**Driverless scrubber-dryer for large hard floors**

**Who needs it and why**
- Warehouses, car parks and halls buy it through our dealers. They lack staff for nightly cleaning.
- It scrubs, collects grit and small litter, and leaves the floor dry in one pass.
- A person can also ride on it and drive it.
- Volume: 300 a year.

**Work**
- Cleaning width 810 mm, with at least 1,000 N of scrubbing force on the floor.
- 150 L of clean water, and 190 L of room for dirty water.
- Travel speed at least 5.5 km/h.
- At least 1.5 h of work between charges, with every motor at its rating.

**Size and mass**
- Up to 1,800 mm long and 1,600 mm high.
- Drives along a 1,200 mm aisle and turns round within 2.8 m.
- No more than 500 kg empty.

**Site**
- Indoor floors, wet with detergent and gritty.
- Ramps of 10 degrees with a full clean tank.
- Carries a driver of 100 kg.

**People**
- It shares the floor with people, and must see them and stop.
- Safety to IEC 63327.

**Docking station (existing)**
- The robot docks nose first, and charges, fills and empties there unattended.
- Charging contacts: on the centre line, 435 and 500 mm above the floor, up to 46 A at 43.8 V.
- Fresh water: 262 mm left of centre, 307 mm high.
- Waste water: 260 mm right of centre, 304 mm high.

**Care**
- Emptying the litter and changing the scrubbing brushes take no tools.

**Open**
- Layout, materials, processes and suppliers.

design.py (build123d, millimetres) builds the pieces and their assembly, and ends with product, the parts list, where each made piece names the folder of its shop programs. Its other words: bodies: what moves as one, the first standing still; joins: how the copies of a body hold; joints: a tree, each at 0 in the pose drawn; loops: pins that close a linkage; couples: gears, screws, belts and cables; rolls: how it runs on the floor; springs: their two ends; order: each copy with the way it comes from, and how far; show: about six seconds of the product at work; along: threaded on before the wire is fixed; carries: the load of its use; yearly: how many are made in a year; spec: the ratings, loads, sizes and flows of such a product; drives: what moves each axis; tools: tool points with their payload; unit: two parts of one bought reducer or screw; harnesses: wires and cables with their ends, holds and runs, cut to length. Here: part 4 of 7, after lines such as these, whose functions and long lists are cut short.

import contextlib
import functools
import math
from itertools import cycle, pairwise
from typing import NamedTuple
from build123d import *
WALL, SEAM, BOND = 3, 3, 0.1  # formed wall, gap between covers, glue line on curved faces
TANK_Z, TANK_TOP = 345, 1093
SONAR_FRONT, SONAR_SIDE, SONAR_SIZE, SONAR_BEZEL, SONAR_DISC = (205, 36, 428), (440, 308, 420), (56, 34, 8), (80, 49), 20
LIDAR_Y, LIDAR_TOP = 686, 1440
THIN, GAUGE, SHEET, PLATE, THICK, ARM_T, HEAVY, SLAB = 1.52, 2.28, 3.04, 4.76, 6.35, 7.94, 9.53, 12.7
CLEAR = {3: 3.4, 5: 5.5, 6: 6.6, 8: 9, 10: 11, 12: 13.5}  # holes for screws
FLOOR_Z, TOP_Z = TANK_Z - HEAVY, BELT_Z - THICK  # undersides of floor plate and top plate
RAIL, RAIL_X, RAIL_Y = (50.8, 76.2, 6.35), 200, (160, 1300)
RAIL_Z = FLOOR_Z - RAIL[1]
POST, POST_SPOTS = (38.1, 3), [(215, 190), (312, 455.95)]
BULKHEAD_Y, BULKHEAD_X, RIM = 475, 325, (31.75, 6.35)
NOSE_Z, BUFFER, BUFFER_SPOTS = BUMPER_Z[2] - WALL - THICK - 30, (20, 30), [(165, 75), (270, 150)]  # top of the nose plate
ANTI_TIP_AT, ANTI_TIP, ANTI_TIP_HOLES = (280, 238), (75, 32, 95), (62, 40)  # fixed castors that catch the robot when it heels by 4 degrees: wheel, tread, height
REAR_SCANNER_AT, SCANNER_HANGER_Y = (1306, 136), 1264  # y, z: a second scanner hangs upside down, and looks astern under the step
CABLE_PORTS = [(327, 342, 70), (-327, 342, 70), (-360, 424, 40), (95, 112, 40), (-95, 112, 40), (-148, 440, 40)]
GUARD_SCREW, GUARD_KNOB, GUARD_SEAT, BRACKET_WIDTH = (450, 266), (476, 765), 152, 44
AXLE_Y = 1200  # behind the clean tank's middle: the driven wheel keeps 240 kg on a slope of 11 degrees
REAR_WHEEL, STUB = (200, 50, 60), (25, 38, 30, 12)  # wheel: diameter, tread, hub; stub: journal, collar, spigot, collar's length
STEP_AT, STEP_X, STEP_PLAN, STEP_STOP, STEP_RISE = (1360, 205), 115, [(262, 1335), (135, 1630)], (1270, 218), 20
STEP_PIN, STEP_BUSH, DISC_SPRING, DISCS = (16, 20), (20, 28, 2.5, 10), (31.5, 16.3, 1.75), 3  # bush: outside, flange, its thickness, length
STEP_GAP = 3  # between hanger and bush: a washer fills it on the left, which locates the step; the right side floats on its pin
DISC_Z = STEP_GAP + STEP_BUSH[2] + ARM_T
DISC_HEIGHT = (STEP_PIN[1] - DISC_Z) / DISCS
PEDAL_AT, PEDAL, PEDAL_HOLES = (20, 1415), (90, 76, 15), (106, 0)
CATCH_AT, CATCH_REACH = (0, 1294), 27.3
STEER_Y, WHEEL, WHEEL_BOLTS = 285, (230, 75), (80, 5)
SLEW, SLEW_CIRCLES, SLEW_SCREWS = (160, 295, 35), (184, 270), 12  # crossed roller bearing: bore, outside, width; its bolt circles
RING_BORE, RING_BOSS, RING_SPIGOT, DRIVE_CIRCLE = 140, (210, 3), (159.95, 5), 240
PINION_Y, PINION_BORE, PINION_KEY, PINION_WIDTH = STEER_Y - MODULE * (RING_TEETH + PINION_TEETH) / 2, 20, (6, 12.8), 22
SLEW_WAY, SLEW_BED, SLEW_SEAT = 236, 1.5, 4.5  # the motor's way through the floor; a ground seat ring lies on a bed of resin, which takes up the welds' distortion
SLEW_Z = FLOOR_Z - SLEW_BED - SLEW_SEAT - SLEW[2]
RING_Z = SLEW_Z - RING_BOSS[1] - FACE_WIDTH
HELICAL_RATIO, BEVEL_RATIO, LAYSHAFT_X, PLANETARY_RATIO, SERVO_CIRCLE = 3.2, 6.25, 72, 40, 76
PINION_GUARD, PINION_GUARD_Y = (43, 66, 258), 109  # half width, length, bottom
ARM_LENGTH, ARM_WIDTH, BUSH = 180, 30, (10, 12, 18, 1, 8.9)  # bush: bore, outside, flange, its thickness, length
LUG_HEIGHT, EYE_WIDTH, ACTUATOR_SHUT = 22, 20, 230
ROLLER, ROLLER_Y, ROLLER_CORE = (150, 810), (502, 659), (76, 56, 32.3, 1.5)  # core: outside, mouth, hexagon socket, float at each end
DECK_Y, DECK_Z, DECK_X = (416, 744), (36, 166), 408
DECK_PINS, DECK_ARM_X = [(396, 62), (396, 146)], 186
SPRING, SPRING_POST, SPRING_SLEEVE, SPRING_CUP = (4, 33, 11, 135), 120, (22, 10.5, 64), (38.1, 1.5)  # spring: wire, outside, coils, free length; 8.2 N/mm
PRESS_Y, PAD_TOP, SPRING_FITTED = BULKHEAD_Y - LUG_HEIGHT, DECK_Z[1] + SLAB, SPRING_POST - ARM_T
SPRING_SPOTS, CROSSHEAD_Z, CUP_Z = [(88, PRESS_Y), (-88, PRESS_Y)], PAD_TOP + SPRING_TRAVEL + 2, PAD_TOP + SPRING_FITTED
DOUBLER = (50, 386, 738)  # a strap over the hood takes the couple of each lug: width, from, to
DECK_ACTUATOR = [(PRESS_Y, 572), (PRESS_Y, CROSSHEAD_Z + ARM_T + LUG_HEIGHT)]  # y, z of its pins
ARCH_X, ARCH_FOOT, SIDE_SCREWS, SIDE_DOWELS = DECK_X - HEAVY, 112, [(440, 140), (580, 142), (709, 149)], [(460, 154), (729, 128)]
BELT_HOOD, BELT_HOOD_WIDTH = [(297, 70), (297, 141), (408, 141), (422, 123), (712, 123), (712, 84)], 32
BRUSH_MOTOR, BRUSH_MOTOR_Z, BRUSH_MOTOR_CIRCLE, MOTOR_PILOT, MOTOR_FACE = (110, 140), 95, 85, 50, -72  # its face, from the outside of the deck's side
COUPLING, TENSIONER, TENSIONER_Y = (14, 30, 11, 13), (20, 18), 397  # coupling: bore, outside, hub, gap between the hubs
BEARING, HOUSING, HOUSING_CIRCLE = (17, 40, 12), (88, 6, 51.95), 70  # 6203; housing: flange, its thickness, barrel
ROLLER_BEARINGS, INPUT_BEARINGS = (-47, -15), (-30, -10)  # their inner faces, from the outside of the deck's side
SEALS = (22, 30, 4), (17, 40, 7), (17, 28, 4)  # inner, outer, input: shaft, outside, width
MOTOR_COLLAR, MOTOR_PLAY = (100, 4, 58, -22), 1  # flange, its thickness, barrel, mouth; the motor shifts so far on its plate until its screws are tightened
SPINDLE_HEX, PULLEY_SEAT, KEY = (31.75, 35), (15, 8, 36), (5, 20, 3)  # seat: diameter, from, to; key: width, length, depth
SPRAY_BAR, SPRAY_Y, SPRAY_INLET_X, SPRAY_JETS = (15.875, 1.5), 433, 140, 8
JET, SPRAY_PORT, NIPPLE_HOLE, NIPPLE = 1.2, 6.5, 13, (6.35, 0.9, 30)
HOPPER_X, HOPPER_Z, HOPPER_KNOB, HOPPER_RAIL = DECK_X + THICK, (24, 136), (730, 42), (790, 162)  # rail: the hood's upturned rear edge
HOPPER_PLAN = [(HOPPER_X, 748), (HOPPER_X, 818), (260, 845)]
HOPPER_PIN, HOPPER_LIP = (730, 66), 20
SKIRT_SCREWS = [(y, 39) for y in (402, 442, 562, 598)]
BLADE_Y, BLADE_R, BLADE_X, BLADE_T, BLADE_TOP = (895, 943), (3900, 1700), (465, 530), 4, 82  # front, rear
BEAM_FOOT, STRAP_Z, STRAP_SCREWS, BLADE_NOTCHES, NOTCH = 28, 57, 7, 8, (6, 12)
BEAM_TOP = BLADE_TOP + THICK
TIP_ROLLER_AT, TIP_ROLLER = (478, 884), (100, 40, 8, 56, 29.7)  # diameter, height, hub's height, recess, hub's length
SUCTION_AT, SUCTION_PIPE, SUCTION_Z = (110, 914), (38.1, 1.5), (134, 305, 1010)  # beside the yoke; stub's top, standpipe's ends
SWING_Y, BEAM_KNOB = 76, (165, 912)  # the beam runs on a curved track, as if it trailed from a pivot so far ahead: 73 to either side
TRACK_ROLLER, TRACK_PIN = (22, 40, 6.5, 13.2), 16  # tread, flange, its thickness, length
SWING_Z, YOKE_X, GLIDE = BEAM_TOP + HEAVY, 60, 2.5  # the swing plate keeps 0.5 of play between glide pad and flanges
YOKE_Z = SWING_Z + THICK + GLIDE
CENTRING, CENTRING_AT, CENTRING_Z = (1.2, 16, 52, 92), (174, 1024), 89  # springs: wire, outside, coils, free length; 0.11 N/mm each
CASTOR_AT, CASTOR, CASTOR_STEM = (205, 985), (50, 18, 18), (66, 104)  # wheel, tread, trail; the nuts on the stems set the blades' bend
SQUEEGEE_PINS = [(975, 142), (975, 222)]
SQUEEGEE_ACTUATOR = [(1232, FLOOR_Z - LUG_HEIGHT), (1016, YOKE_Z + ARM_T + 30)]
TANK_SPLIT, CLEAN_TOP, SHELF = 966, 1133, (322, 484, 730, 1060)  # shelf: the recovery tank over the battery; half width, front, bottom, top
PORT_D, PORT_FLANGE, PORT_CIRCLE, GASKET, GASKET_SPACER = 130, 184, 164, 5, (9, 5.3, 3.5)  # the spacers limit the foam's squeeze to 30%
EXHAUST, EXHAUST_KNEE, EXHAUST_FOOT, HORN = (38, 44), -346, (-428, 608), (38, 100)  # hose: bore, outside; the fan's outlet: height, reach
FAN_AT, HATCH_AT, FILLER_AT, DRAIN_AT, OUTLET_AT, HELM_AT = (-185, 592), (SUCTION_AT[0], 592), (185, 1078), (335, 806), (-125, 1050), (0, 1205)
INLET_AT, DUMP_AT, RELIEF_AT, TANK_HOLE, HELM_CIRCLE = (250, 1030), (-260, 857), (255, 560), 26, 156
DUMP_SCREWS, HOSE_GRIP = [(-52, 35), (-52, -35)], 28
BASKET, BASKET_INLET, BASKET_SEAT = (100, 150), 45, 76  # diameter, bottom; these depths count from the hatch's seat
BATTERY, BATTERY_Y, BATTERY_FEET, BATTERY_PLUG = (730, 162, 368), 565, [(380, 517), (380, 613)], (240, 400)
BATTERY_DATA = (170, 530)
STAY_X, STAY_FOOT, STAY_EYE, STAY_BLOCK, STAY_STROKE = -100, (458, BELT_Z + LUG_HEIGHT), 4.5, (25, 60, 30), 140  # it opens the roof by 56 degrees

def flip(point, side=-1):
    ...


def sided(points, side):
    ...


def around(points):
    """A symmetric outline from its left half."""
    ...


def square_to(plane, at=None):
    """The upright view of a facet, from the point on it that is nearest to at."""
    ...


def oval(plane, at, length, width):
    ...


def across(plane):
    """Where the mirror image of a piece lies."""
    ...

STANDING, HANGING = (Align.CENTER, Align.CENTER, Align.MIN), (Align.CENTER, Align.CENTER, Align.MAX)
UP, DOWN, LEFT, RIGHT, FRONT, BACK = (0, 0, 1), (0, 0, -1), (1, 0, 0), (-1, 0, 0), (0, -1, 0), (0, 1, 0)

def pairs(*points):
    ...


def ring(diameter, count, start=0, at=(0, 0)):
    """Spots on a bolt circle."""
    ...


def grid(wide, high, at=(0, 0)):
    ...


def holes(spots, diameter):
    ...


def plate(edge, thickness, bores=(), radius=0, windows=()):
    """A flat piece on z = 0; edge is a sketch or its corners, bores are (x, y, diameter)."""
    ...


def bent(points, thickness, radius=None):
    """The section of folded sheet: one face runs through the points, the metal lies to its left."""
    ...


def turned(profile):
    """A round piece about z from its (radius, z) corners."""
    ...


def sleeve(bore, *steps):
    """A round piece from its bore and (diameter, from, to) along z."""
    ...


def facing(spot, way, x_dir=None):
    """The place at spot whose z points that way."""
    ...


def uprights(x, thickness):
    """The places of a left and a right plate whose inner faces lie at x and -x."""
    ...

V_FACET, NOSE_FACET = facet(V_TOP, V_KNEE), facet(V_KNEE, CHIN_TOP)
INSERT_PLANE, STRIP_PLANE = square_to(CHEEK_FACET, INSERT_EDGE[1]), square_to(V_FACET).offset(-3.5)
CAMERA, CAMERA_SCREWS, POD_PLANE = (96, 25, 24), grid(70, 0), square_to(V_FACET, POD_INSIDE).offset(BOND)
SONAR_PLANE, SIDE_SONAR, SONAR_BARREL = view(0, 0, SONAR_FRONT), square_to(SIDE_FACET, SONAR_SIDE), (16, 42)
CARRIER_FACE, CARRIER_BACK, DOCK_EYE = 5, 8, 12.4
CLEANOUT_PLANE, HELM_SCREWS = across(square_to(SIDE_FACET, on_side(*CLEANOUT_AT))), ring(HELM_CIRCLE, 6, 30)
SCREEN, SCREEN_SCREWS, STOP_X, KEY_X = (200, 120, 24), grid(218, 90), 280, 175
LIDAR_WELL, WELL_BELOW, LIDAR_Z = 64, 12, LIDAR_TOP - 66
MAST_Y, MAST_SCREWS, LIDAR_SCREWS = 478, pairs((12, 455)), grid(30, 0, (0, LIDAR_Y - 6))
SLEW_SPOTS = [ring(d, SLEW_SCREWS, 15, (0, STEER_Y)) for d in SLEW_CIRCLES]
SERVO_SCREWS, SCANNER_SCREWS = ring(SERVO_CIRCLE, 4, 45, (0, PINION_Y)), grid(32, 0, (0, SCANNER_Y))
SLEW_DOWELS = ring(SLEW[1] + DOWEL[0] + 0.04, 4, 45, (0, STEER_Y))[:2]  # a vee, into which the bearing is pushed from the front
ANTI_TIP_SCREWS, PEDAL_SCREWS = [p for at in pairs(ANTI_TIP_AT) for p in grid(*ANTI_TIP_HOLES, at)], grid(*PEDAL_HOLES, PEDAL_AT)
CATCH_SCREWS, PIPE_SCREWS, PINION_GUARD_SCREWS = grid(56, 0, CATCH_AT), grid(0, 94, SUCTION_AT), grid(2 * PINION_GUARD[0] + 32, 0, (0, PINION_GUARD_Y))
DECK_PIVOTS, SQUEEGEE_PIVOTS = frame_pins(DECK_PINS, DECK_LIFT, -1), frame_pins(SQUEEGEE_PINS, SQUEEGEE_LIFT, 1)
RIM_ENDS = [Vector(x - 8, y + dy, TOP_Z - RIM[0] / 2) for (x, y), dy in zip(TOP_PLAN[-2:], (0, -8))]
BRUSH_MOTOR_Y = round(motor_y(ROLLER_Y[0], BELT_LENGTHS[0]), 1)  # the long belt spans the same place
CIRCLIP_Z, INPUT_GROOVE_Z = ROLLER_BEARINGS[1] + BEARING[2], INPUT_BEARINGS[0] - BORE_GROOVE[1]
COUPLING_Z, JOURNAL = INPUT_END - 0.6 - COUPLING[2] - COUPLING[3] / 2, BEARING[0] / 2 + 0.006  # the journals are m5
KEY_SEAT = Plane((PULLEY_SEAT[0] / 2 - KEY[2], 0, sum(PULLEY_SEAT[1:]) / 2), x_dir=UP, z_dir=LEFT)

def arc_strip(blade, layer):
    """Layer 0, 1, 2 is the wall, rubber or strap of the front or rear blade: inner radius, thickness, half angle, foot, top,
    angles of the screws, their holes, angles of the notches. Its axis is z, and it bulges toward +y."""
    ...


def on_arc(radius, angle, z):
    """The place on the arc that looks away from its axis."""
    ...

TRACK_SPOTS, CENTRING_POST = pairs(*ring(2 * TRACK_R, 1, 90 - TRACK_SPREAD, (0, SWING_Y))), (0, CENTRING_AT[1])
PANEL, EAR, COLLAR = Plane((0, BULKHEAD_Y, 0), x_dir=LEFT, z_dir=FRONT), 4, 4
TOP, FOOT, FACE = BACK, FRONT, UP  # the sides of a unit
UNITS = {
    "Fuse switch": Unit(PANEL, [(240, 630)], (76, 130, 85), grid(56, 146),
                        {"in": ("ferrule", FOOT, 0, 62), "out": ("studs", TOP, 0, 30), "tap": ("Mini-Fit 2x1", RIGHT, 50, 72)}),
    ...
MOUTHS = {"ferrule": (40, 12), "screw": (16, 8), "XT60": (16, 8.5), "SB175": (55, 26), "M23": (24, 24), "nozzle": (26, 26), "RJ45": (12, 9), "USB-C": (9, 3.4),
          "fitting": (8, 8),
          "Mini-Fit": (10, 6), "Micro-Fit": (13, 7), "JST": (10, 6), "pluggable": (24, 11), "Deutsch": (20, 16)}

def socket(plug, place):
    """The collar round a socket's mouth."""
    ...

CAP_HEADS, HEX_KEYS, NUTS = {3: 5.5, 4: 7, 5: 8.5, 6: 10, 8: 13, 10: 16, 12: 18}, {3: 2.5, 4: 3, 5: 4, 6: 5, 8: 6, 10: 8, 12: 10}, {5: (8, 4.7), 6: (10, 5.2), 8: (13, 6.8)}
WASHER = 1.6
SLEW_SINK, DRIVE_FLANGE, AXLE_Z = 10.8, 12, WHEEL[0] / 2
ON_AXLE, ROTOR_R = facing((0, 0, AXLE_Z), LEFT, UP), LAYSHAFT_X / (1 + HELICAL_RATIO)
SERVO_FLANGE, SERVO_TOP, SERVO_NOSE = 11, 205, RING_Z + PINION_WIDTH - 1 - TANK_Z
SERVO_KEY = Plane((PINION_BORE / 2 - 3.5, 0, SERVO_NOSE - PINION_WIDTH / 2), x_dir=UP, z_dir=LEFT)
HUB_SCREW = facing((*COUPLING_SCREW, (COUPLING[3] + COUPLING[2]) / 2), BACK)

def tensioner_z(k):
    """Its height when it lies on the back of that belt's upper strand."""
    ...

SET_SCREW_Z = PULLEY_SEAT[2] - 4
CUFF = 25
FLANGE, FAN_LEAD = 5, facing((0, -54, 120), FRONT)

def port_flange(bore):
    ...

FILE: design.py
def make_hatch_ring(strainer=False):
    with BuildPart() as neck:
        add([port_flange(PORT_D - 8), sleeve(PORT_D - 8, (PORT_D - 1, -BASKET_SEAT if strainer else -14, 0))])
        if strainer:  # a deep neck with the inlet, slots for the air and a ledge for the basket
            add(sleeve(BASKET[0] + 0.4, (PORT_D - 1, -BASKET_SEAT - 3, -BASKET_SEAT)))
            with BuildSketch(Plane.XY.offset(-16)):
                with PolarLocations(PORT_D / 2, 24, 126, 300):
                    Rectangle(12, 4)
            extrude(amount=24 - BASKET_SEAT, mode=Mode.SUBTRACT)
            with Locations(facing((0, 0, -BASKET_INLET), BACK)):
                Cylinder(EXHAUST[0] / 2, PORT_D, align=STANDING, mode=Mode.SUBTRACT)
    return neck.part


TAIL_FLANGE = 46
HATCH_INLET = facing((HATCH_AT[0], HATCH_AT[1] + (PORT_D - 1) / 2, SHELF[3] + GASKET_SPACER[2] - BASKET_INLET), BACK, LEFT)


def make_hose_tail():
    """Goes through the hatch's neck from inside; the neck lies between its flange and the hose"""
    seat = math.sqrt((PORT_D / 2 - 4) ** 2 - (TAIL_FLANGE / 2) ** 2) - (PORT_D - 1) / 2
    return sleeve(EXHAUST[0] - 4, (TAIL_FLANGE, seat - 2, seat), (EXHAUST[0], seat, HOSE_GRIP))


def make_debris_basket():
    """It hangs below the inlet and lifts out past it; its slots pass nothing over 4 mm"""
    r, deep, rim = BASKET[0] / 2, BASKET[1], 3 - BASKET_SEAT
    with BuildPart() as basket:
        add(turned([(0, -deep), (r, -deep), (r, -BASKET_SEAT), (r + 3, -BASKET_SEAT), (r + 3, rim), (r - 2, rim), (r - 2, 2 - deep), (0, 2 - deep)]))
        with BuildSketch(Plane.XZ):
            add(bent(around([(r + 1, rim), (r + 1, -14)]), 3))  # handle
        extrude(amount=4, both=True)
        with BuildSketch(Plane.XY.offset(-deep)):
            with PolarLocations(r - 8, 24):
                Rectangle(24, 4)
        extrude(amount=50, mode=Mode.SUBTRACT)
    return basket.part


def make_inlet_hose():
    """Leads from the standpipe, over the highest water level, to the basket"""
    (x, y), foot, mouth = SUCTION_AT, SUCTION_Z[2] - CUFF, HATCH_INLET.position
    with BuildPart() as hose:
        with BuildLine() as path:
            FilletPolyline((x, y, foot), (x, y, SUCTION_Z[2] + 53), (x, y - 165, mouth.Z), mouth, radius=40)
        with BuildSketch(Plane((x, y, foot))):
            Circle(EXHAUST[1] / 2)
            Circle(EXHAUST[0] / 2 - 1, mode=Mode.SUBTRACT)
        sweep(path=path.line)
    return hose.part


def make_hatch_lid(vent=0):
    with BuildPart() as lid:
        add(sleeve(0, (PORT_D - 8, -8, FLANGE), (PORT_D + 10, FLANGE, FLANGE + 4)))
        with BuildSketch(Plane.XY.offset(FLANGE + 4)):
            SlotOverall(100, 14)
        extrude(amount=12)
        if vent:
            with Locations((0, 30)):
                Hole(vent / 2)
    return lid.part


VALVE_AT = facing((0, -UNITS["Solution pump"].case[1] / 2, 22), FOOT, FACE)
SPRAY_INLET = facing((0, 24, NIPPLE[2] + 4), BACK)


def make_solution_valve():
    with BuildPart() as valve:
        add([sleeve(0, (20, 0, 8), (30, 8, 36), (14, 36, 48)), sleeve(0, (26, 0, 48)).moved(facing((0, 0, 22), LEFT))])
    return valve.part


def make_spray_elbow():
    """Its collet grips the spray bar's nipple"""
    top = NIPPLE[2]
    with BuildPart() as elbow:
        add([sleeve(0, (16, top - 16, top + 12)), sleeve(0, (14, -24, 0)).moved(SPRAY_INLET)])
        add([sleeve(0, (NIPPLE[0], top - 16, top), (5, top, top + 8)), sleeve(0, (4.5, -24, -14), (8, -14, 0)).moved(SPRAY_INLET)], mode=Mode.SUBTRACT)
    return elbow.part

# ---- Battery, sensors and controls as bought
BATTERY_SOCKET = facing((BATTERY_PLUG[0], -BATTERY[1] / 2, BATTERY_PLUG[1] - TANK_Z + 10), FRONT, LEFT)
DATA_SOCKET = facing((BATTERY_DATA[0], -BATTERY[1] / 2, BATTERY_DATA[1] - TANK_Z), FRONT, LEFT)
CHARGE_SOCKET = BATTERY_SOCKET * Pos(0, -28)


def make_battery():
    """Its sockets lie flush, so that it slides out sideways with only a side panel off"""
    with BuildPart() as pack:
        Box(*BATTERY, align=STANDING)
        fillet(pack.edges().filter_by(Axis.Z), 6)
        add(plate(around([(BATTERY_FEET[0][0] + 14, -66), (BATTERY_FEET[0][0] + 14, 66)]), 5, holes([(x, y - BATTERY_Y) for x, y in pairs(*BATTERY_FEET)], CLEAR[10]), 5))
        with Locations(BATTERY_SOCKET * Pos(0, -10)):
            Box(76, 60, COLLAR, align=HANGING, mode=Mode.SUBTRACT)
        add(sleeve(8, (18, -COLLAR, 0)).moved(DATA_SOCKET), mode=Mode.SUBTRACT)
        add([socket("SB175", BATTERY_SOCKET), socket("ferrule", CHARGE_SOCKET)])
        with Locations(pairs((BATTERY[0] / 2, 0, BATTERY[2] - 50))):
            Box(36, 100, 30, mode=Mode.SUBTRACT)
    return pack.part


LIDAR_LEAD, SCANNER_LEAD, SCANNER_STOP = facing((0, -16, 0), DOWN), facing((30, 8, 12), LEFT), facing((-30, 8, 12), RIGHT)


def make_roof_lidar():
    with BuildPart() as lidar:
        add(sleeve(0, (56, 0, LIDAR_TOP - LIDAR_Z - 27)))
        with Locations((0, 0, LIDAR_TOP - LIDAR_Z - 27)):
            Sphere(27, arc_size1=0, align=STANDING)
        with Locations([(x, y - LIDAR_Y) for x, y in LIDAR_SCREWS]):
            Cylinder(2.5, 9, align=STANDING, mode=Mode.SUBTRACT)
    return lidar.part


def make_floor_lidar():
    with BuildPart() as lidar:
        add([plate(around([(25, -25), (25, 25)]), 30, radius=6), turned([(0, 30), (23, 30), (20, 52), (25, 52), (25, 55), (0, 55)])])
        add([sleeve(0, (11, -6, 0)).moved(lead) for lead in (SCANNER_LEAD, SCANNER_STOP)])
        with Locations([(x, 0) for x, _ in SCANNER_SCREWS]):
            Cylinder(2.5, 9, align=STANDING, mode=Mode.SUBTRACT)
    return lidar.part


def make_stereo_camera():
    """Its back lies on z = 0."""
    with BuildPart() as camera:
        add(plate(oval(Plane.XY, (0, 0), *CAMERA[:2]), CAMERA[2]))
        fillet(camera.edges().group_by(Axis.Z)[-1], 1.5)
        for x, d in ((-32, 11), (-14, 8), (4, 13), (32, 11)):
            with Locations((x, 0, CAMERA[2])):
                Cylinder(d / 2, 2.4, mode=Mode.SUBTRACT)
        with Locations(CAMERA_SCREWS):
            Cylinder(1.5, 6.5, align=STANDING, mode=Mode.SUBTRACT)
        add(plate(oval(Plane.XY, (0, 0), *MOUTHS["USB-C"]), 7), mode=Mode.SUBTRACT)
    return camera.part


def make_sonar():
    """Its face lies on z = 0."""
    with BuildPart() as sonar:
        add(plate(oval(Plane.XY, (0, 0), *SONAR_SIZE[:2]), -SONAR_SIZE[2]))
        fillet(sonar.edges().group_by(Axis.Z)[-1], 1.5)
        add(sleeve(0, (SONAR_BARREL[0], -SONAR_SIZE[2] - SONAR_BARREL[1], -SONAR_SIZE[2])))
        add([sleeve(SONAR_DISC - 2, (SONAR_DISC, -0.8, 0)).moved(Pos(*p)) for p in grid(SONAR_DISC + 3, 0)], mode=Mode.SUBTRACT)  # its two transducers
    return sonar.part


def make_dock_sensor():
    with BuildPart() as sensor:
        add(sleeve(0, (DOCK_EYE - 0.2, -30, 0)))
        fillet(sensor.edges().sort_by(Axis.Z)[-1], 1)
        add(sleeve(6.5, (8.5, -1, 0)), mode=Mode.SUBTRACT)  # round its lens
    return sensor.part


def make_led_strip(length, width):
    return plate(around([(length / 2, -width / 2), (length / 2, width / 2)]), 2)


SWITCH_HIGH, SWITCH_GAP = 16, 2


def make_bumper_switch():
    """It senses a screw's head under the carrier, and opens when that moves off in any direction"""
    with BuildPart() as switch:
        add(plate(around([(16, -12), (16, 30)]), SWITCH_HIGH, holes(grid(20, 0), CLEAR[5]), 2))
        add(sleeve(0, (10, SWITCH_HIGH, BUFFER[1] - 6 - SWITCH_GAP)))
    return switch.part


def make_touch_screen():
    with BuildPart() as screen:
        add(plate(around([(SCREEN[0] / 2 + 18, -SCREEN[1] / 2), (SCREEN[0] / 2 + 18, SCREEN[1] / 2)]), 3, holes(SCREEN_SCREWS, CLEAR[5]), 6))
        add(plate(around([(SCREEN[0] / 2, -SCREEN[1] / 2), (SCREEN[0] / 2, SCREEN[1] / 2)]), SCREEN[2], radius=6))
        with Locations((0, 0, SCREEN[2])):
            Box(SCREEN[0] - 24, SCREEN[1] - 20, 2, mode=Mode.SUBTRACT)
        add(socket("USB-C", facing((0, 0, -COLLAR), DOWN)))
    return screen.part


BUTTON_DEPTH = 34


def make_stop_button():
    with BuildPart() as button:
        add(sleeve(0, (20, -BUTTON_DEPTH, -14), (22, -14, 0), (29.5, 0, 11), (18, 11, 20), (40, 20, 36)))
        fillet(button.edges().sort_by(Axis.Z)[-1], 9)
    return button.part


def make_key_switch():
    with BuildPart() as switch:
        add(sleeve(0, (20, -BUTTON_DEPTH, -14), (22, -14, 0), (29.5, 0, 11), (18, 11, 18)))
        with Locations((0, 0, 18)):
            Box(2.2, 9, 14, mode=Mode.SUBTRACT)
    return switch.part


HELM_LEAD, THROTTLE_AT = facing((0, -42, 18), FRONT), (45, 32)


def make_helm_base():
    """Steering and throttle sensors for manual driving"""
    with BuildPart() as base:
        add([plate(oval(Plane.XY, (0, 0), 0, HELM_CIRCLE + 20), FLANGE, holes(HELM_SCREWS, CLEAR[5])), sleeve(16.1, (70, FLANGE, 55)),
             sleeve(0, (11, -10, 0)).moved(HELM_LEAD)])
        with Locations((0, *THROTTLE_AT)):
            Box(30, 30, 22)
            Cylinder(5.05, 30, rotation=(0, 90, 0), mode=Mode.SUBTRACT)
    return base.part


def make_throttle_lever():
    """A paddle under each hand: up drives ahead, down astern; let go, it centres and the drive brakes"""
    with BuildPart() as lever:
        Cylinder(5, 200, rotation=(0, 90, 0))
        with Locations(pairs((17.1, 0, 0))):
            Cylinder(8, 4, rotation=(0, 90, 0))
        add([plate([flip(p, side) for p in ((85, -8), (120, -8), (120, 40), (85, 40))], 6, radius=6).moved(Pos(0, 0, -3)) for side in (1, -1)])
    return lever.part


PEDAL_LEAD = facing((-PEDAL[0] / 2 - 6, -24, PEDAL[2] / 2), RIGHT, BACK)


def make_presence_pedal():
    """The driver stands on it"""
    wide, deep, high = PEDAL
    with BuildPart() as pedal:
        add(plate(oval(Plane.XY, (0, 0), PEDAL_HOLES[0] + 16, 24), EAR, holes(grid(*PEDAL_HOLES), CLEAR[5])))
        add([plate(around([(wide / 2, -deep / 2), (wide / 2, deep / 2)]), high, radius=6), sleeve(0, (10, -7, 0)).moved(PEDAL_LEAD)])
        with BuildSketch(Plane.XY.offset(high)):
            with GridLocations(1, 10, 1, 6):
                SlotOverall(wide - 16, 4)
        extrude(amount=-1.5, mode=Mode.SUBTRACT)
    return pedal.part


def make_hand_wheel():
    with BuildPart() as wheel:
        add(sleeve(0, (16, FLANGE + 0.1, 58), (50, 58, 90)))
        with Locations((0, 0, 78)):
            Torus(118, 12)
            Box(232, 22, 10)
    return wheel.part


# ---- Where cables are tied
def behind_front(z):
    return tuple(square_to(V_FACET.offset(-WALL), (0, 60, z)).origin)


POST_FRONT, POST_INSIDE, POST_BACK = POST_SPOTS[1][1] - POST[0] / 2, POST_SPOTS[0][0] - POST[0] / 2, POST_SPOTS[0][1] + POST[0] / 2
TIES = {  # the piece that carries the mount, its spot, the way out of that face, the bundle's way, the bundle's size
    "watch": ("Fuse bar", (-90, BULKHEAD_Y - UNITS["Fuse bar"].case[2], 830), FRONT, UP, 5),
    "bar": ("Fuse bar", (-203, BULKHEAD_Y - UNITS["Fuse bar"].case[2], 830), FRONT, DOWN, 13),
    "foot": ("Bulkhead", (-203, BULKHEAD_Y, 490), FRONT, DOWN, 13),
    "pedal drop": ("Bulkhead", (-128, BULKHEAD_Y, 470), FRONT, DOWN, 8),
    **{f"keel {k + 1}": ("Floor plate", (*p, FLOOR_Z), DOWN, BACK, d) for k, (*p, d) in enumerate(((-132, 525, 10), (-42, 665, 10), (35, 850, 6), (90, 1130, 6)))},
    **{f"pedal {k + 1}": ("Floor plate", (*p, FLOOR_Z), DOWN, BACK, 8) for k, p in enumerate(((-158, 525), (-78, 670), (-78, 900), (-82, 1215)))},
    "astern": ("Scanner hanger", (-12, SCANNER_HANGER_Y + THICK, 200), BACK, DOWN, 5),
    **{f"fill {k + 1}": ("Floor plate", (245, y, FLOOR_Z), DOWN, BACK, 12) for k, y in enumerate((480, 680, 850))},
    **{f"lintel {k + 1}": ("Bulkhead", (x, BULKHEAD_Y, 1116), FRONT, LEFT, 6) for k, x in enumerate((-60, 220))},
    **{f"{name} post {k + 1}": ("Post", (side * POST_SPOTS[1][0], POST_FRONT, z), FRONT, DOWN, 6) for name, side in (("left", 1), ("right", -1)) for k,
       z in enumerate((900, 640))},
    **{f"{name} corner": ("Post", (side * (POST_INSIDE + POST[0]), POST_SPOTS[0][1], 520), (side, 0, 0), FRONT, 5) for name, side in (("left", 1), ("right", -1))},
    **{f"camera {k + 1}": ("Post", (POST_INSIDE, POST_SPOTS[0][1], z), RIGHT, FRONT, 4) for k, z in enumerate((1080, 1040))},
    **{f"scanner {k + 1}": ("Post", (POST_SPOTS[0][0], POST_BACK, z), BACK, DOWN, 5) for k, z in enumerate((820, 560))},
    "lights": ("Post", (-POST_INSIDE, POST_SPOTS[0][1], 1000), LEFT, DOWN, 6),
    **{f"breast {k + 1}": ("Front panel", behind_front(z), tuple(-V_FACET.z_dir), tuple(-STRIP_PLANE.y_dir), 6) for k, z in enumerate((850, 690))},
    "bumper": ("Post", (-POST_INSIDE, POST_SPOTS[0][1], 440), LEFT, DOWN, 5),
    "drain": ("Post", (-POST_SPOTS[1][0], POST_FRONT, 430), FRONT, DOWN, 4),
    "crossing": ("Floor plate", (0, 58, TANK_Z), UP, LEFT, 4),
    "charge": ("Post", (POST_INSIDE, POST_SPOTS[0][1], 420), RIGHT, FRONT, 15),
    "lens": ("Top plate", (85, 175, TOP_Z), DOWN, RIGHT, 4),
    "servo": ("Post", (-POST_INSIDE, POST_SPOTS[0][1], 537), LEFT, FRONT, 8),
}
MOUNT_HEIGHT = 5


def make_tie_mount():
    with BuildPart() as mount:
        Box(19, 19, 1.5, align=STANDING)
        Box(10, 9, MOUNT_HEIGHT, align=STANDING)
        with Locations((0, 0, 2.5)):
            Box(5, 20, 2, mode=Mode.SUBTRACT)
    return mount.part


# ---- Assembly: where each copy lies, what it moves with, what it is joined to, and when it goes on
PLACES, BODIES, JOINS, BENCHES = {}, {"chassis": []}, [], [("chassis", [])]


def place(piece, places=Location(), body=None, **joins):
    """Further copies of a piece. A join names the copies that they are joined to, in turn."""
    places, known = places if isinstance(places, list) else [places], PLACES.setdefault(piece, [])
    names = [f"{piece}-{len(known) + k + 1}" for k in range(len(places))]
    known += places
    BODIES.setdefault(body or BENCHES[-1][0], []).extend(names)
    for kind, others in joins.items():
        JOINS.extend([name, other, kind] for name, other in zip(names, cycle(others)))
    return names


def step(names, way=UP, travel=60, **how):
    BENCHES[-1][1].append({"put": names, **(how or {"from": rounded(way), "travel": travel})})
    return names


def fit(piece, places=Location(), way=None, travel=60, then=(), **more):
    """Copies that go on at this step, from that way or else along their own z (backward, if travel is negative).
    then: the rest of the way out of a copy on the left, which is mirrored on the right."""
    names, ways = place(piece, places, **more), {}
    for name, spot in zip(names, PLACES[piece][-len(names):]):
        first = Vector(way or spot.z_axis.direction).normalized() * travel
        ways.setdefault((tuple(rounded(first)), *sided(then, -1 if spot.position.X < -20 else 1)), []).append(name)
    for path, together in ways.items():
        step(together, path=path) if then else step(together, Vector(path[0]).normalized(), abs(travel))
    return names


@contextlib.contextmanager
def bench(name, way=UP, travel=200, body=None, **how):
    """What is fitted inside is built aside, and then goes on as one."""
    BENCHES.append((body or BENCHES[-1][0], []))
    yield
    steps = BENCHES.pop()[1]
    BENCHES[-1][1].append({"group": name, "steps": steps})
    step(["@" + name], way, travel, **how)


def rounded(vector):
    return [round(v, 4) + 0.0 for v in vector]


def on(spots, z, base=Location()):
    """Places that look up from that height."""
    return [base * Pos(p[0], p[1], z) for p in spots]


def under(spots, z, base=Location()):
    return [p * Rot(180, 0, 0) for p in on(spots, z, base)]


def sideways(spots, x, inward=False):
    """Places at x and -x on (y, z) spots that look outward."""
    return [facing((side * x, *p), (-side if inward else side, 0, 0), BACK) for side in (1, -1) for p in spots]


def both(plane):
    return [plane.location, across(plane).location]


def lugs(pin, away):
    """A pair of actuator lugs; away is the way from their foot to the pin."""
    return [facing((x, *pin), LEFT, away) for x in (EYE_WIDTH / 2 + 0.2, -EYE_WIDTH / 2 - 0.2 - PLATE)]


def weld_frame():
    """MIG fillet welds"""
    floor = fit("Floor plate", Pos(0, 0, FLOOR_Z))
    rails = fit("Rail", [facing((x, RAIL_Y[0], RAIL_Z + RAIL[1] / 2), BACK, LEFT) for x in (RAIL_X, -RAIL_X)], DOWN, weld=floor)
    hangers = fit("Front hanger", uprights(DECK_ARM_X, SLAB), DOWN, weld=rails)
    nose = fit("Nose plate", Pos(0, 0, NOSE_Z - HEAVY), FRONT, weld=hangers)
    JOINS.append([nose[0], hangers[1], "weld"])
    cheeks = fit("Wheel hanger", uprights(STUB_X - SLAB, SLAB), DOWN, weld=rails)
    fit("Stub axle", sideways([REAR_AXLE], STUB_X), weld=cheeks)
    fit("Squeegee hanger", uprights(YOKE_X - SLAB, SLAB), DOWN, weld=floor)
    fit("Step hanger", uprights(STEP_X, SLAB), DOWN, weld=floor)
    fit("Scanner hanger", way=DOWN, weld=floor)
    fit("Guard bracket", [Pos(side * GUARD_KNOB[0], GUARD_KNOB[1] - BRACKET_WIDTH / 4, GUARD_SEAT) * Rot(0, 0, -90 * side) for side in (1, -1)], DOWN, weld=floor)
    fit("Actuator lug", lugs(SQUEEGEE_ACTUATOR[0], DOWN), DOWN, weld=floor)
    posts = fit("Post", on(pairs(*POST_SPOTS), TANK_Z), weld=floor)
    wall = fit("Bulkhead", PANEL.offset(-THICK).location, BACK, weld=floor)
    fit("Actuator lug", lugs(DECK_ACTUATOR[0], FRONT), FRONT, weld=wall)
    top = fit("Top plate", Pos(0, 0, TOP_Z), weld=wall)
    JOINS.extend([[post, top[0], "weld"] for post in posts] + [[post, wall[0], "weld"] for post in posts[2:]])
    fit("Rim strip", both(Plane(RIM_ENDS[0], x_dir=UP, z_dir=RIM_ENDS[1] - RIM_ENDS[0])), DOWN, weld=top)
    fit("Actuator lug", facing((STAY_X, *STAY_FOOT), LEFT, UP), UP, weld=top)


STUB_X, REAR_AXLE, STEERING, SERVO = RAIL_X + RAIL[0] / 2, (AXLE_Y, REAR_WHEEL[0] / 2), Pos(0, STEER_Y), Pos(0, PINION_Y, TANK_Z)


def fit_running_gear():
    fit_mounts("Floor plate")
    for size in (40, 70):
        fit(f"Cable bushing {size}", on([p for p in CABLE_PORTS if p[2] == size], TANK_Z), then=[(0, -520, 0)], snap=["Floor plate-1"])
    for k, body, hub in zip((1, 2), ("left wheel", "right wheel"), sideways([REAR_AXLE], STUB_X + STUB[3] + REAR_WHEEL[2] / 2)):
        step(place("Rear wheel bearings", hub) + place("Rear wheel centre", hub, body) + place("Rear wheel tread", hub, body, glue=[f"Rear wheel centre-{k}"]),
             hub.z_axis.direction, 90)
        fit("Axle washer", hub * Pos(0, 0, REAR_WHEEL[2] / 2))
        fit("Cap screw M10x20", hub * Pos(0, 0, REAR_WHEEL[2] / 2 + 2.5))
    for name, seat in zip(("left", "right"), on(pairs(ANTI_TIP_AT), NOSE_Z - HEAVY)):
        step(place("Anti-tip fork", seat) + place("Anti-tip wheel", seat * facing((0, 0, ANTI_TIP[0] / 2 - ANTI_TIP[2]), LEFT), name + " anti-tip wheel"), DOWN)
    fit("Cap screw M6x12", under(ANTI_TIP_SCREWS, NOSE_Z - HEAVY - EAR))
    fit("Dowel", under(SLEW_DOWELS, TANK_Z - 2), travel=25, press=["Floor plate-1"])
    bed = step(place("Resin bed", STEERING * Pos(0, 0, FLOOR_Z - SLEW_BED), glue=["Floor plate-1"]), in_place="poured")
    fit("Slewing seat", STEERING * Pos(0, 0, SLEW_Z + SLEW[2]), DOWN, glue=bed)
    race = STEERING * Pos(0, 0, SLEW_Z)
    step(place("Slewing outer ring", race) + place("Slewing inner ring", race, "drive unit"), DOWN)
    fit("Cap screw M10x40", under(SLEW_SPOTS[1], SLEW_Z + SLEW_SINK))
    fit("Ring gear", STEERING * Pos(0, 0, RING_Z), DOWN, body="drive unit")
    fit("Countersunk screw M10x45", under(SLEW_SPOTS[0], RING_Z), body="drive unit")
    shaft = SERVO * Rot(0, 0, 180)  # a gap meets a tooth of the ring
    step(place("Steering gearbox", SERVO) + place("Steering motor", SERVO) + place("Steering shaft", shaft, "pinion"), UP, 90)
    fit("Cap screw M6x20", on(SERVO_SCREWS, TANK_Z + SERVO_FLANGE), travel=260)
    fit("Pinion key", shaft * SERVO_KEY.location, travel=8, body="pinion")
    fit("Pinion", shaft * Pos(0, 0, SERVO_NOSE - PINION_WIDTH), DOWN, body="pinion")
    fit("Pinion washer", under([(0, 0)], SERVO_NOSE - PINION_WIDTH, SERVO), body="pinion")
    fit("Cap screw M6x16", under([(0, 0)], SERVO_NOSE - PINION_WIDTH - 2.5, SERVO), body="pinion")
    axle = STEERING * ON_AXLE
    with bench("traction drive", DOWN, 500, "drive unit"):
        step([name for piece in ("gearbox", "motor", "brake", "encoder") for name in place("Traction " + piece, STEERING)] + place("Traction rotor", STEERING,
                                                                                                                                   "traction rotor")
             + place("Traction layshaft", STEERING * Pos(LAYSHAFT_X, 0), "layshaft") + place("Traction hub", axle, "drive wheel"))
        step(place("Drive wheel rim", axle, "drive wheel") + place("Drive wheel tyre", axle, "drive wheel", glue=["Drive wheel rim-1"]), RIGHT, 200)
        fit("Cap screw M10x20", under(ring(*WHEEL_BOLTS), -2, axle), body="drive wheel")
    fit("Cap screw M12x30", under(ring(DRIVE_CIRCLE, 4, 45), RING_Z - DRIVE_FLANGE, STEERING), body="drive unit")
    fit("Pinion guard", Pos(0, PINION_GUARD_Y) * Rot(0, 0, 90), FRONT, 150)
    fit("Cap screw M5x10", under(PINION_GUARD_SCREWS, FLOOR_Z - GAUGE), travel=20, then=[(0, -150, 0)])


def fit_arms(name, carried, pivots, pins, x, inward):
    """Four parallel arms, bushed, on shoulder screws."""
    for k, (pivot, pin) in enumerate(zip(sideways(pivots, x, inward), sideways(pins, x, inward))):
        lying = facing(pivot.position, pivot.z_axis.direction, pin.position - pivot.position) * Pos(0, 0, 0.2)
        with bench(f"{name} arm {k + 1}", pivot.z_axis.direction, 20, f"{name} arm {k + 1}"):
            arm = fit("Lift arm", lying * Pos(0, 0, BUSH[3]))
            fit("Bush", on([(0, 0), (ARM_LENGTH, 0)], 0, lying), travel=-15, press=arm)
        fit("Shoulder screw 10x10", pivot, travel=30)
        fit("Shoulder screw 10x10", pin, travel=30, body=carried)


def fit_actuator(name, pins, x_dir, **how):
    base, tip = (Vector(0, *p) for p in pins)
    step(place("Actuator case", facing(base, tip - base, x_dir), name + " actuator") + place("Actuator rod", facing(tip, tip - base, x_dir), name + " rod"), DOWN, 330,
         **how)


def fit_pin(spot, body, out, travel=45):
    fit("Shoulder screw 10x30", facing((-15, *spot), LEFT), travel=travel, then=[out], body=body)
    fit("Lock nut M8", facing((-15, *spot), RIGHT), travel=18, then=[out], body=body)


def fit_hub(spot, shaft, body):
    fit("Coupling hub", spot, travel=-20, body=body, clamp=shaft)
    fit("Cap screw M4x10", spot * HUB_SCREW, travel=25, body=body)


def fit_bearing(seat, z, body, way=1):
    spot = seat * Pos(0, 0, z)
    return step(place("Bearing outer ring", spot) + place("Bearing inner ring", spot, body), seat.z_axis.direction * way, 60)[1]


def fit_cartridge(seat, roller, kind):
    """A spindle in two spaced ball bearings, held by circlips, between two lip seals."""
    with bench(f"{roller} {kind.lower()} cartridge", seat.z_axis.direction, 100):
        housing = fit("Bearing housing", seat)
        fit("Inner seal", under([(0, 0)], ROLLER_BEARINGS[0], seat), travel=10, press=housing)
        inner = fit_bearing(seat, ROLLER_BEARINGS[0], roller)
        shaft = fit(kind + " spindle", seat, travel=-95, body=roller, press=[inner])
        fit("Bearing spacer", seat, travel=80, body=roller)
        JOINS.append([*shaft, fit_bearing(seat, ROLLER_BEARINGS[1], roller), "press"])
        fit("Bore circlip", seat * Pos(0, 0, CIRCLIP_Z), travel=45, snap=housing)
        fit("Shaft circlip", seat * Pos(0, 0, CIRCLIP_Z), travel=40, body=roller, snap=shaft)
        fit("Outer seal", seat * Pos(0, 0, HOUSING[1] - SEALS[1][2]), travel=45, press=housing)
    fit("Countersunk screw M6x12", on(ring(HOUSING_CIRCLE, 3), HOUSING[1], seat))


def fit_input_cartridge(seat, rotor):
    with bench(rotor + " cartridge", seat.z_axis.direction, 80):
        housing = fit("Input housing", seat)
        with bench(rotor + " spindle", -seat.z_axis.direction, 80):
            shaft = fit("Input spindle", seat, body=rotor)
            for z, way in zip(INPUT_BEARINGS, (-1, 1)):
                JOINS.append([*shaft, fit_bearing(seat, z, rotor, way), "press"])
        fit("Bore circlip", under([(0, 0)], INPUT_BEARINGS[0], seat), travel=25, snap=housing)
        fit("Input seal", seat * Pos(0, 0, HOUSING[1] - SEALS[2][2] + 0.4), travel=45, press=housing)
        fit_hub(seat * Pos(0, 0, COUPLING_Z), shaft, rotor)
    fit("Countersunk screw M6x12", on(ring(HOUSING_CIRCLE, 3), HOUSING[1], seat))


def deck_seat(side, y, z):
    return facing((side * (DECK_X + THICK), y, z), (side, 0, 0), UP)


BRUSH_MOTORS = [deck_seat(side, BRUSH_MOTOR_Y, BRUSH_MOTOR_Z) for side in (1, -1)]


ROLLERS = ("front roller", "rear roller")


def fit_brush_motor(k):
    motor, rotor = BRUSH_MOTORS[k] * Pos(0, 0, MOTOR_FACE), ROLLERS[k] + " rotor"
    with bench(ROLLERS[k] + " motor", path=[[3.5 * (2 * k - 1), 0, 0], [0, -120, 0]]):
        shaft = step(place("Brush motor", motor) + place("Brush rotor", motor, rotor))[1:]
        fit_hub(under([(0, 0)], COUPLING_Z, BRUSH_MOTORS[k])[0], shaft, rotor)
        fit("Coupling spider", BRUSH_MOTORS[k] * Pos(0, 0, COUPLING_Z), travel=20, body=rotor)
    fit("Motor collar", BRUSH_MOTORS[k])
    fit("Cap screw M6x20", on(ring(BRUSH_MOTOR_CIRCLE, 4, 45), THICK + MOTOR_COLLAR[1], motor))


def fit_deck_side(k):
    """It drives one roller and carries the other. With the deck down it comes off its dowels by hand, belt and all; the motor stays on the deck."""
    side, motor, roller, rotor = 1 - 2 * k, BRUSH_MOTORS[k], ROLLERS[k], ROLLERS[k] + " rotor"
    seat, out = deck_seat(side, ROLLER_Y[k], ROLLER[0] / 2), (side, 0, 0)
    with bench(roller + " drive", out, 180):
        wall = fit("Deck side", uprights(DECK_X, THICK)[k])
        fit("Belt hood", Pos(side * (DECK_X + THICK + BELT_HOOD_WIDTH / 2), 0), out, weld=wall)
        if side > 0:
            fit("Dowel", facing((DECK_X, *HOPPER_PIN), LEFT), press=wall)
        fit_cartridge(seat, roller, "Drive")
        fit_cartridge(deck_seat(side, ROLLER_Y[1 - k], ROLLER[0] / 2), ROLLERS[1 - k], "Idler")
        fit_input_cartridge(motor, rotor)
        fit("Deck skirt", uprights(DECK_X + THICK, BLADE_T)[k], out)
        for piece, rise in (("Washer M5", BLADE_T), ("Button screw M5x12", BLADE_T + 1)):
            fit(piece, [deck_seat(side, *p) * Pos(0, 0, rise) for p in SKIRT_SCREWS])
        for wheel, spot, body in (("Motor pulley", motor, rotor), ("Roller pulley", seat, roller)):
            fit("Pulley key", spot * KEY_SEAT.location, travel=10, then=[(60, 0, 0)], body=body)
            fit(wheel, spot, body=body)
            fit("Set screw M5x8", spot * facing((0, PULLEY_SEAT[0] / 2 + 8, SET_SCREW_Z), BACK), travel=20, then=[(60, 0, 0)], body=body)
        belt = place(("Front belt", "Rear belt")[k], facing(motor.position, out, seat.position - motor.position))
        step(belt, in_place="wound")  # it is walked over the flanges before the tensioner goes on
        jockey = deck_seat(side, TENSIONER_Y, tensioner_z(k))
        step(place("Tensioner stud", jockey) + place("Tensioner roller", jockey, roller + " tensioner"), out)
        fit("Lock nut M8", under([(0, 0)], -THICK, jockey), travel=20)
    fit("Thumb screw", [deck_seat(side, *p) for p in SIDE_SCREWS])


def weld_deck():
    """TIG welds; the arches close the spray bar's ends."""
    hood = fit("Deck hood")
    with bench("spray pipe", DOWN, 170):
        pipe = fit("Spray bar", facing((-ARCH_X, SPRAY_Y, DECK_Z[1] - SHEET - SPRAY_BAR[0] / 2), LEFT, BACK), weld=hood)
        fit("Spray nipple", Pos(SPRAY_INLET_X, SPRAY_Y, DECK_Z[1] - SHEET - SPRAY_BAR[1]), weld=pipe)
    for spot, way in zip(uprights(ARCH_X, HEAVY), (LEFT, RIGHT)):
        JOINS.append([*fit("Deck arch", spot, way, weld=hood), *pipe, "weld"])
    ears = fit("Deck lug", uprights(DECK_ARM_X, SLAB), FRONT, weld=hood)
    straps = fit("Deck doubler", on(pairs((DECK_ARM_X + DOUBLER[0] / 2, 0)), DECK_Z[1]), weld=hood)
    JOINS.extend([*pair, "weld"] for pair in zip(straps, ears))
    fit("Motor plate", uprights(DECK_X + THICK + MOTOR_FACE, THICK), FRONT, weld=hood)  # jigged from the dowels' holes
    fit("Spring pad", Pos(0, 0, DECK_Z[1]), weld=hood)
    for name in ("Left deck stop", "Right deck stop"):
        fit(name, weld=hood)


def fit_deck():
    fit_actuator("deck", DECK_ACTUATOR, LEFT, turn={"at": [0, PRESS_Y, FLOOR_Z + HEAVY / 2], "axis": list(LEFT), "angle": 9}, path=[[0, -32, 200]])
    fit_pin(DECK_ACTUATOR[0], "chassis", (0, -100, 300))
    with bench("crosshead with lugs", DOWN, 280, "crosshead"):
        head = fit("Crosshead", Pos(0, 0, CROSSHEAD_Z))
        fit("Actuator lug", lugs(DECK_ACTUATOR[1], UP), UP, weld=head)
        cups = fit("Spring cup", on(SPRING_SPOTS, CROSSHEAD_Z + ARM_T), weld=head)
        fit("Cup lid", on(SPRING_SPOTS, CUP_Z), weld=cups)
    fit_pin(DECK_ACTUATOR[1], "crosshead", (0, 150, 0))
    with bench("scrub deck", DOWN, 280, "deck"):
        with bench("deck housing"):
            weld_deck()
        fit("Dowel", sideways(SIDE_DOWELS, ARCH_X), press=[f"Deck arch-{k}" for k in (1, 1, 2, 2)])
        fit_brush_motor(0)
        fit_brush_motor(1)
        fit_deck_side(0)
        for y, roller in zip(ROLLER_Y, ROLLERS):
            fit("Roller brush", facing((0, y, ROLLER[0] / 2), LEFT, UP), travel=-850, body=roller)
        fit_deck_side(1)
        fit("Spray elbow", PLACES["Spray nipple"][0], press=["Spray nipple-1"])
        fit("Spring sleeve", on(SPRING_SPOTS, PAD_TOP))
        fit("Deck spring", on(SPRING_SPOTS, PAD_TOP))
    fit(f"Shoulder screw 10x{SPRING_POST}", on(SPRING_SPOTS, PAD_TOP), travel=200, then=[(0, -80, 400)], body="deck")
    fit_arms("deck", "deck", DECK_PIVOTS, DECK_PINS, DECK_ARM_X, True)
    with bench("hopper", LEFT, 900, "deck"):  # it slides out with the deck down, squeegee up and left guard off; listed with the deck
        wall = fit("Hopper wall")
        fit("Hopper floor", Pos(0, 0, HOPPER_Z[0] - THIN), DOWN, weld=wall)
        fit("Hopper lip", Plane.XZ.offset(-HOPPER_PLAN[0][1] - THIN).location, FRONT, weld=["Hopper floor-1"])
        fit("Hopper roof", weld=wall)
        fit("Hopper handle", way=LEFT, weld=wall)
    fit("Star knob M6x12", facing((HOPPER_X + PLATE, *HOPPER_KNOB), LEFT), body="deck")

def fit_squeegee():
    fit_actuator("squeegee", SQUEEGEE_ACTUATOR, RIGHT)
    fit_pin(SQUEEGEE_ACTUATOR[0], "chassis", (0, 150, 0), 56)
    with bench("squeegee carrier", DOWN, body="yoke"):
        yoke = fit("Yoke plate", Pos(0, 0, YOKE_Z))
        fit("Yoke ear", uprights(YOKE_X - SLAB, SLAB), UP, weld=yoke)
        fit("Slotted lug", uprights(EYE_WIDTH / 2 + 1.5, SHEET), UP, weld=yoke)
        fit("Glide pad", Pos(0, 0, YOKE_Z - GLIDE), DOWN)
        fit("Swing plate", Pos(0, 0, SWING_Z), DOWN, body="squeegee")
        for spot, body in zip(on(TRACK_SPOTS, YOKE_Z - TRACK_PIN + 0.1), ("left track roller", "right track roller")):
            fit("Track roller", spot, DOWN, body=body)
        fit("Shoulder screw 10x16", under(TRACK_SPOTS, YOKE_Z))
        with bench("centring springs", DOWN, 60):  # their loops are slipped over the three posts
            fit("Shoulder screw 10x30", under([CENTRING_POST], YOKE_Z))
            for spot in sideways([(CENTRING_AT[1], CENTRING_Z)], -BUSH[0] / 2):
                fit("Centring spring", spot, UP)
        fit("Shoulder screw 10x16", under(pairs(CENTRING_AT), SWING_Z), body="squeegee")
        fit("Thin nut M8", on(TRACK_SPOTS, YOKE_Z + ARM_T))  # jammed against the tapped plate
    fit_pin(SQUEEGEE_ACTUATOR[1], "float pin", (0, 350, -40))
    fit_arms("squeegee", "yoke", SQUEEGEE_PIVOTS, SQUEEGEE_PINS, YOKE_X, False)
    fit("Suction hose", Pos(*SUCTION_AT, SUCTION_Z[0] - CUFF), DOWN, 300)
    with bench("squeegee beam", DOWN, 100, "squeegee"):
        axes = [Pos(0, y - radius) for y, radius in zip(BLADE_Y, BLADE_R)]
        top = fit("Squeegee top", Pos(0, 0, BLADE_TOP))
        fit("Suction stub", Pos(*SUCTION_AT, BEAM_TOP), weld=top)
        fit("Knob pad", on(pairs(BEAM_KNOB), BEAM_TOP), weld=top)
        for axis, name in zip(axes, ("Front", "Rear")):
            fit(name + " blade wall", axis, DOWN, weld=top)
        for blade, (axis, name, way) in enumerate(zip(axes, ("Front", "Rear"), (FRONT, BACK))):
            fit(name + " blade", axis, way)
            fit(name + " blade strap", axis, way)
            inner, thickness, *_, screws, _, _ = arc_strip(blade, 2)
            fit("Button screw M5x12", [axis * on_arc(inner + blade * thickness, a, STRAP_Z) * Rot(180 * (1 - blade), 0, 0) for a in screws], travel=15)
        for spot, body in zip(on(pairs(TIP_ROLLER_AT), BEAM_TOP + 0.15), ("left tip roller", "right tip roller")):
            fit("Tip roller", spot, body=body)
        fit("Shoulder screw 10x30", on(pairs(TIP_ROLLER_AT), BEAM_TOP))
        fit("Nut M8", under(pairs(TIP_ROLLER_AT), BLADE_TOP))
        for name, spot in zip(("left castor", "right castor"), on(pairs(CASTOR_AT), 0)):
            with bench(name + " with nut", DOWN, 110):
                step(place("Castor stem", spot) + place("Castor fork", spot, name)
                     + place("Castor wheel", spot * facing((0, CASTOR[2], CASTOR[0] / 2), LEFT), name + " wheel"))
                fit("Nut M8", spot * Pos(0, 0, BLADE_TOP - NUTS[8][1]))
        fit("Nut M8", on(pairs(CASTOR_AT), BEAM_TOP))
    fit("Washer M6", on(pairs(BEAM_KNOB), SWING_Z + THICK), travel=20, body="squeegee")
    fit("Star knob M6x16", on(pairs(BEAM_KNOB), SWING_Z + THICK + WASHER), travel=20, body="squeegee")


def fit_step():
    hinge = sideways([STEP_AT], STEP_X, True)
    fit("Step catch", facing((*CATCH_AT, FLOOR_Z), DOWN, RIGHT))
    fit("Cap screw M5x10", under(CATCH_SCREWS, FLOOR_Z - EAR))
    fit("Shoulder screw 16x20", sideways([STEP_STOP], STEP_X, True), travel=25)
    with bench("driver's step", BACK, body="step"):
        deck = fit("Step tread", Pos(0, 0, STEP_AT[1] + STEP_RISE))
        ribs = fit("Step rib", uprights(STEP_X - DISC_Z, ARM_T), DOWN, weld=deck)
        fit("Step bush", [pin * Pos(0, 0, STEP_GAP) for pin in hinge], travel=-15, press=ribs)
        fit("Presence pedal", Pos(*PEDAL_AT, STEP_AT[1] + STEP_RISE + HEAVY))
        fit("Button screw M5x12", on(PEDAL_SCREWS, STEP_AT[1] + STEP_RISE + HEAVY + EAR))
    fit("Washer M16", hinge[0], DOWN)
    for k in range(DISCS):
        fit("Disc spring", hinge[0] * Pos(0, 0, DISC_Z + (k + k % 2) * DISC_HEIGHT) * Rot(180 * k, 0, 0), DOWN)
    fit("Shoulder screw 16x20", hinge, travel=42, then=[(0, 0, -120)])


def fit_port(wall, pieces):
    seat = wall * Pos(0, 0, GASKET_SPACER[2])
    fit("Port gasket", wall)
    fit("Gasket spacer", on(ring(PORT_CIRCLE, 4, 45), 0, wall))
    step([name for piece in pieces for name in place(piece, seat)], wall.z_axis.direction, 240)
    fit("Button screw M5x16", on(ring(PORT_CIRCLE, 4, 45), FLANGE, seat))
    return seat


OUTLET_PLACE = Pos(*OUTLET_AT, TANK_Z) * Rot(0, 0, -90)
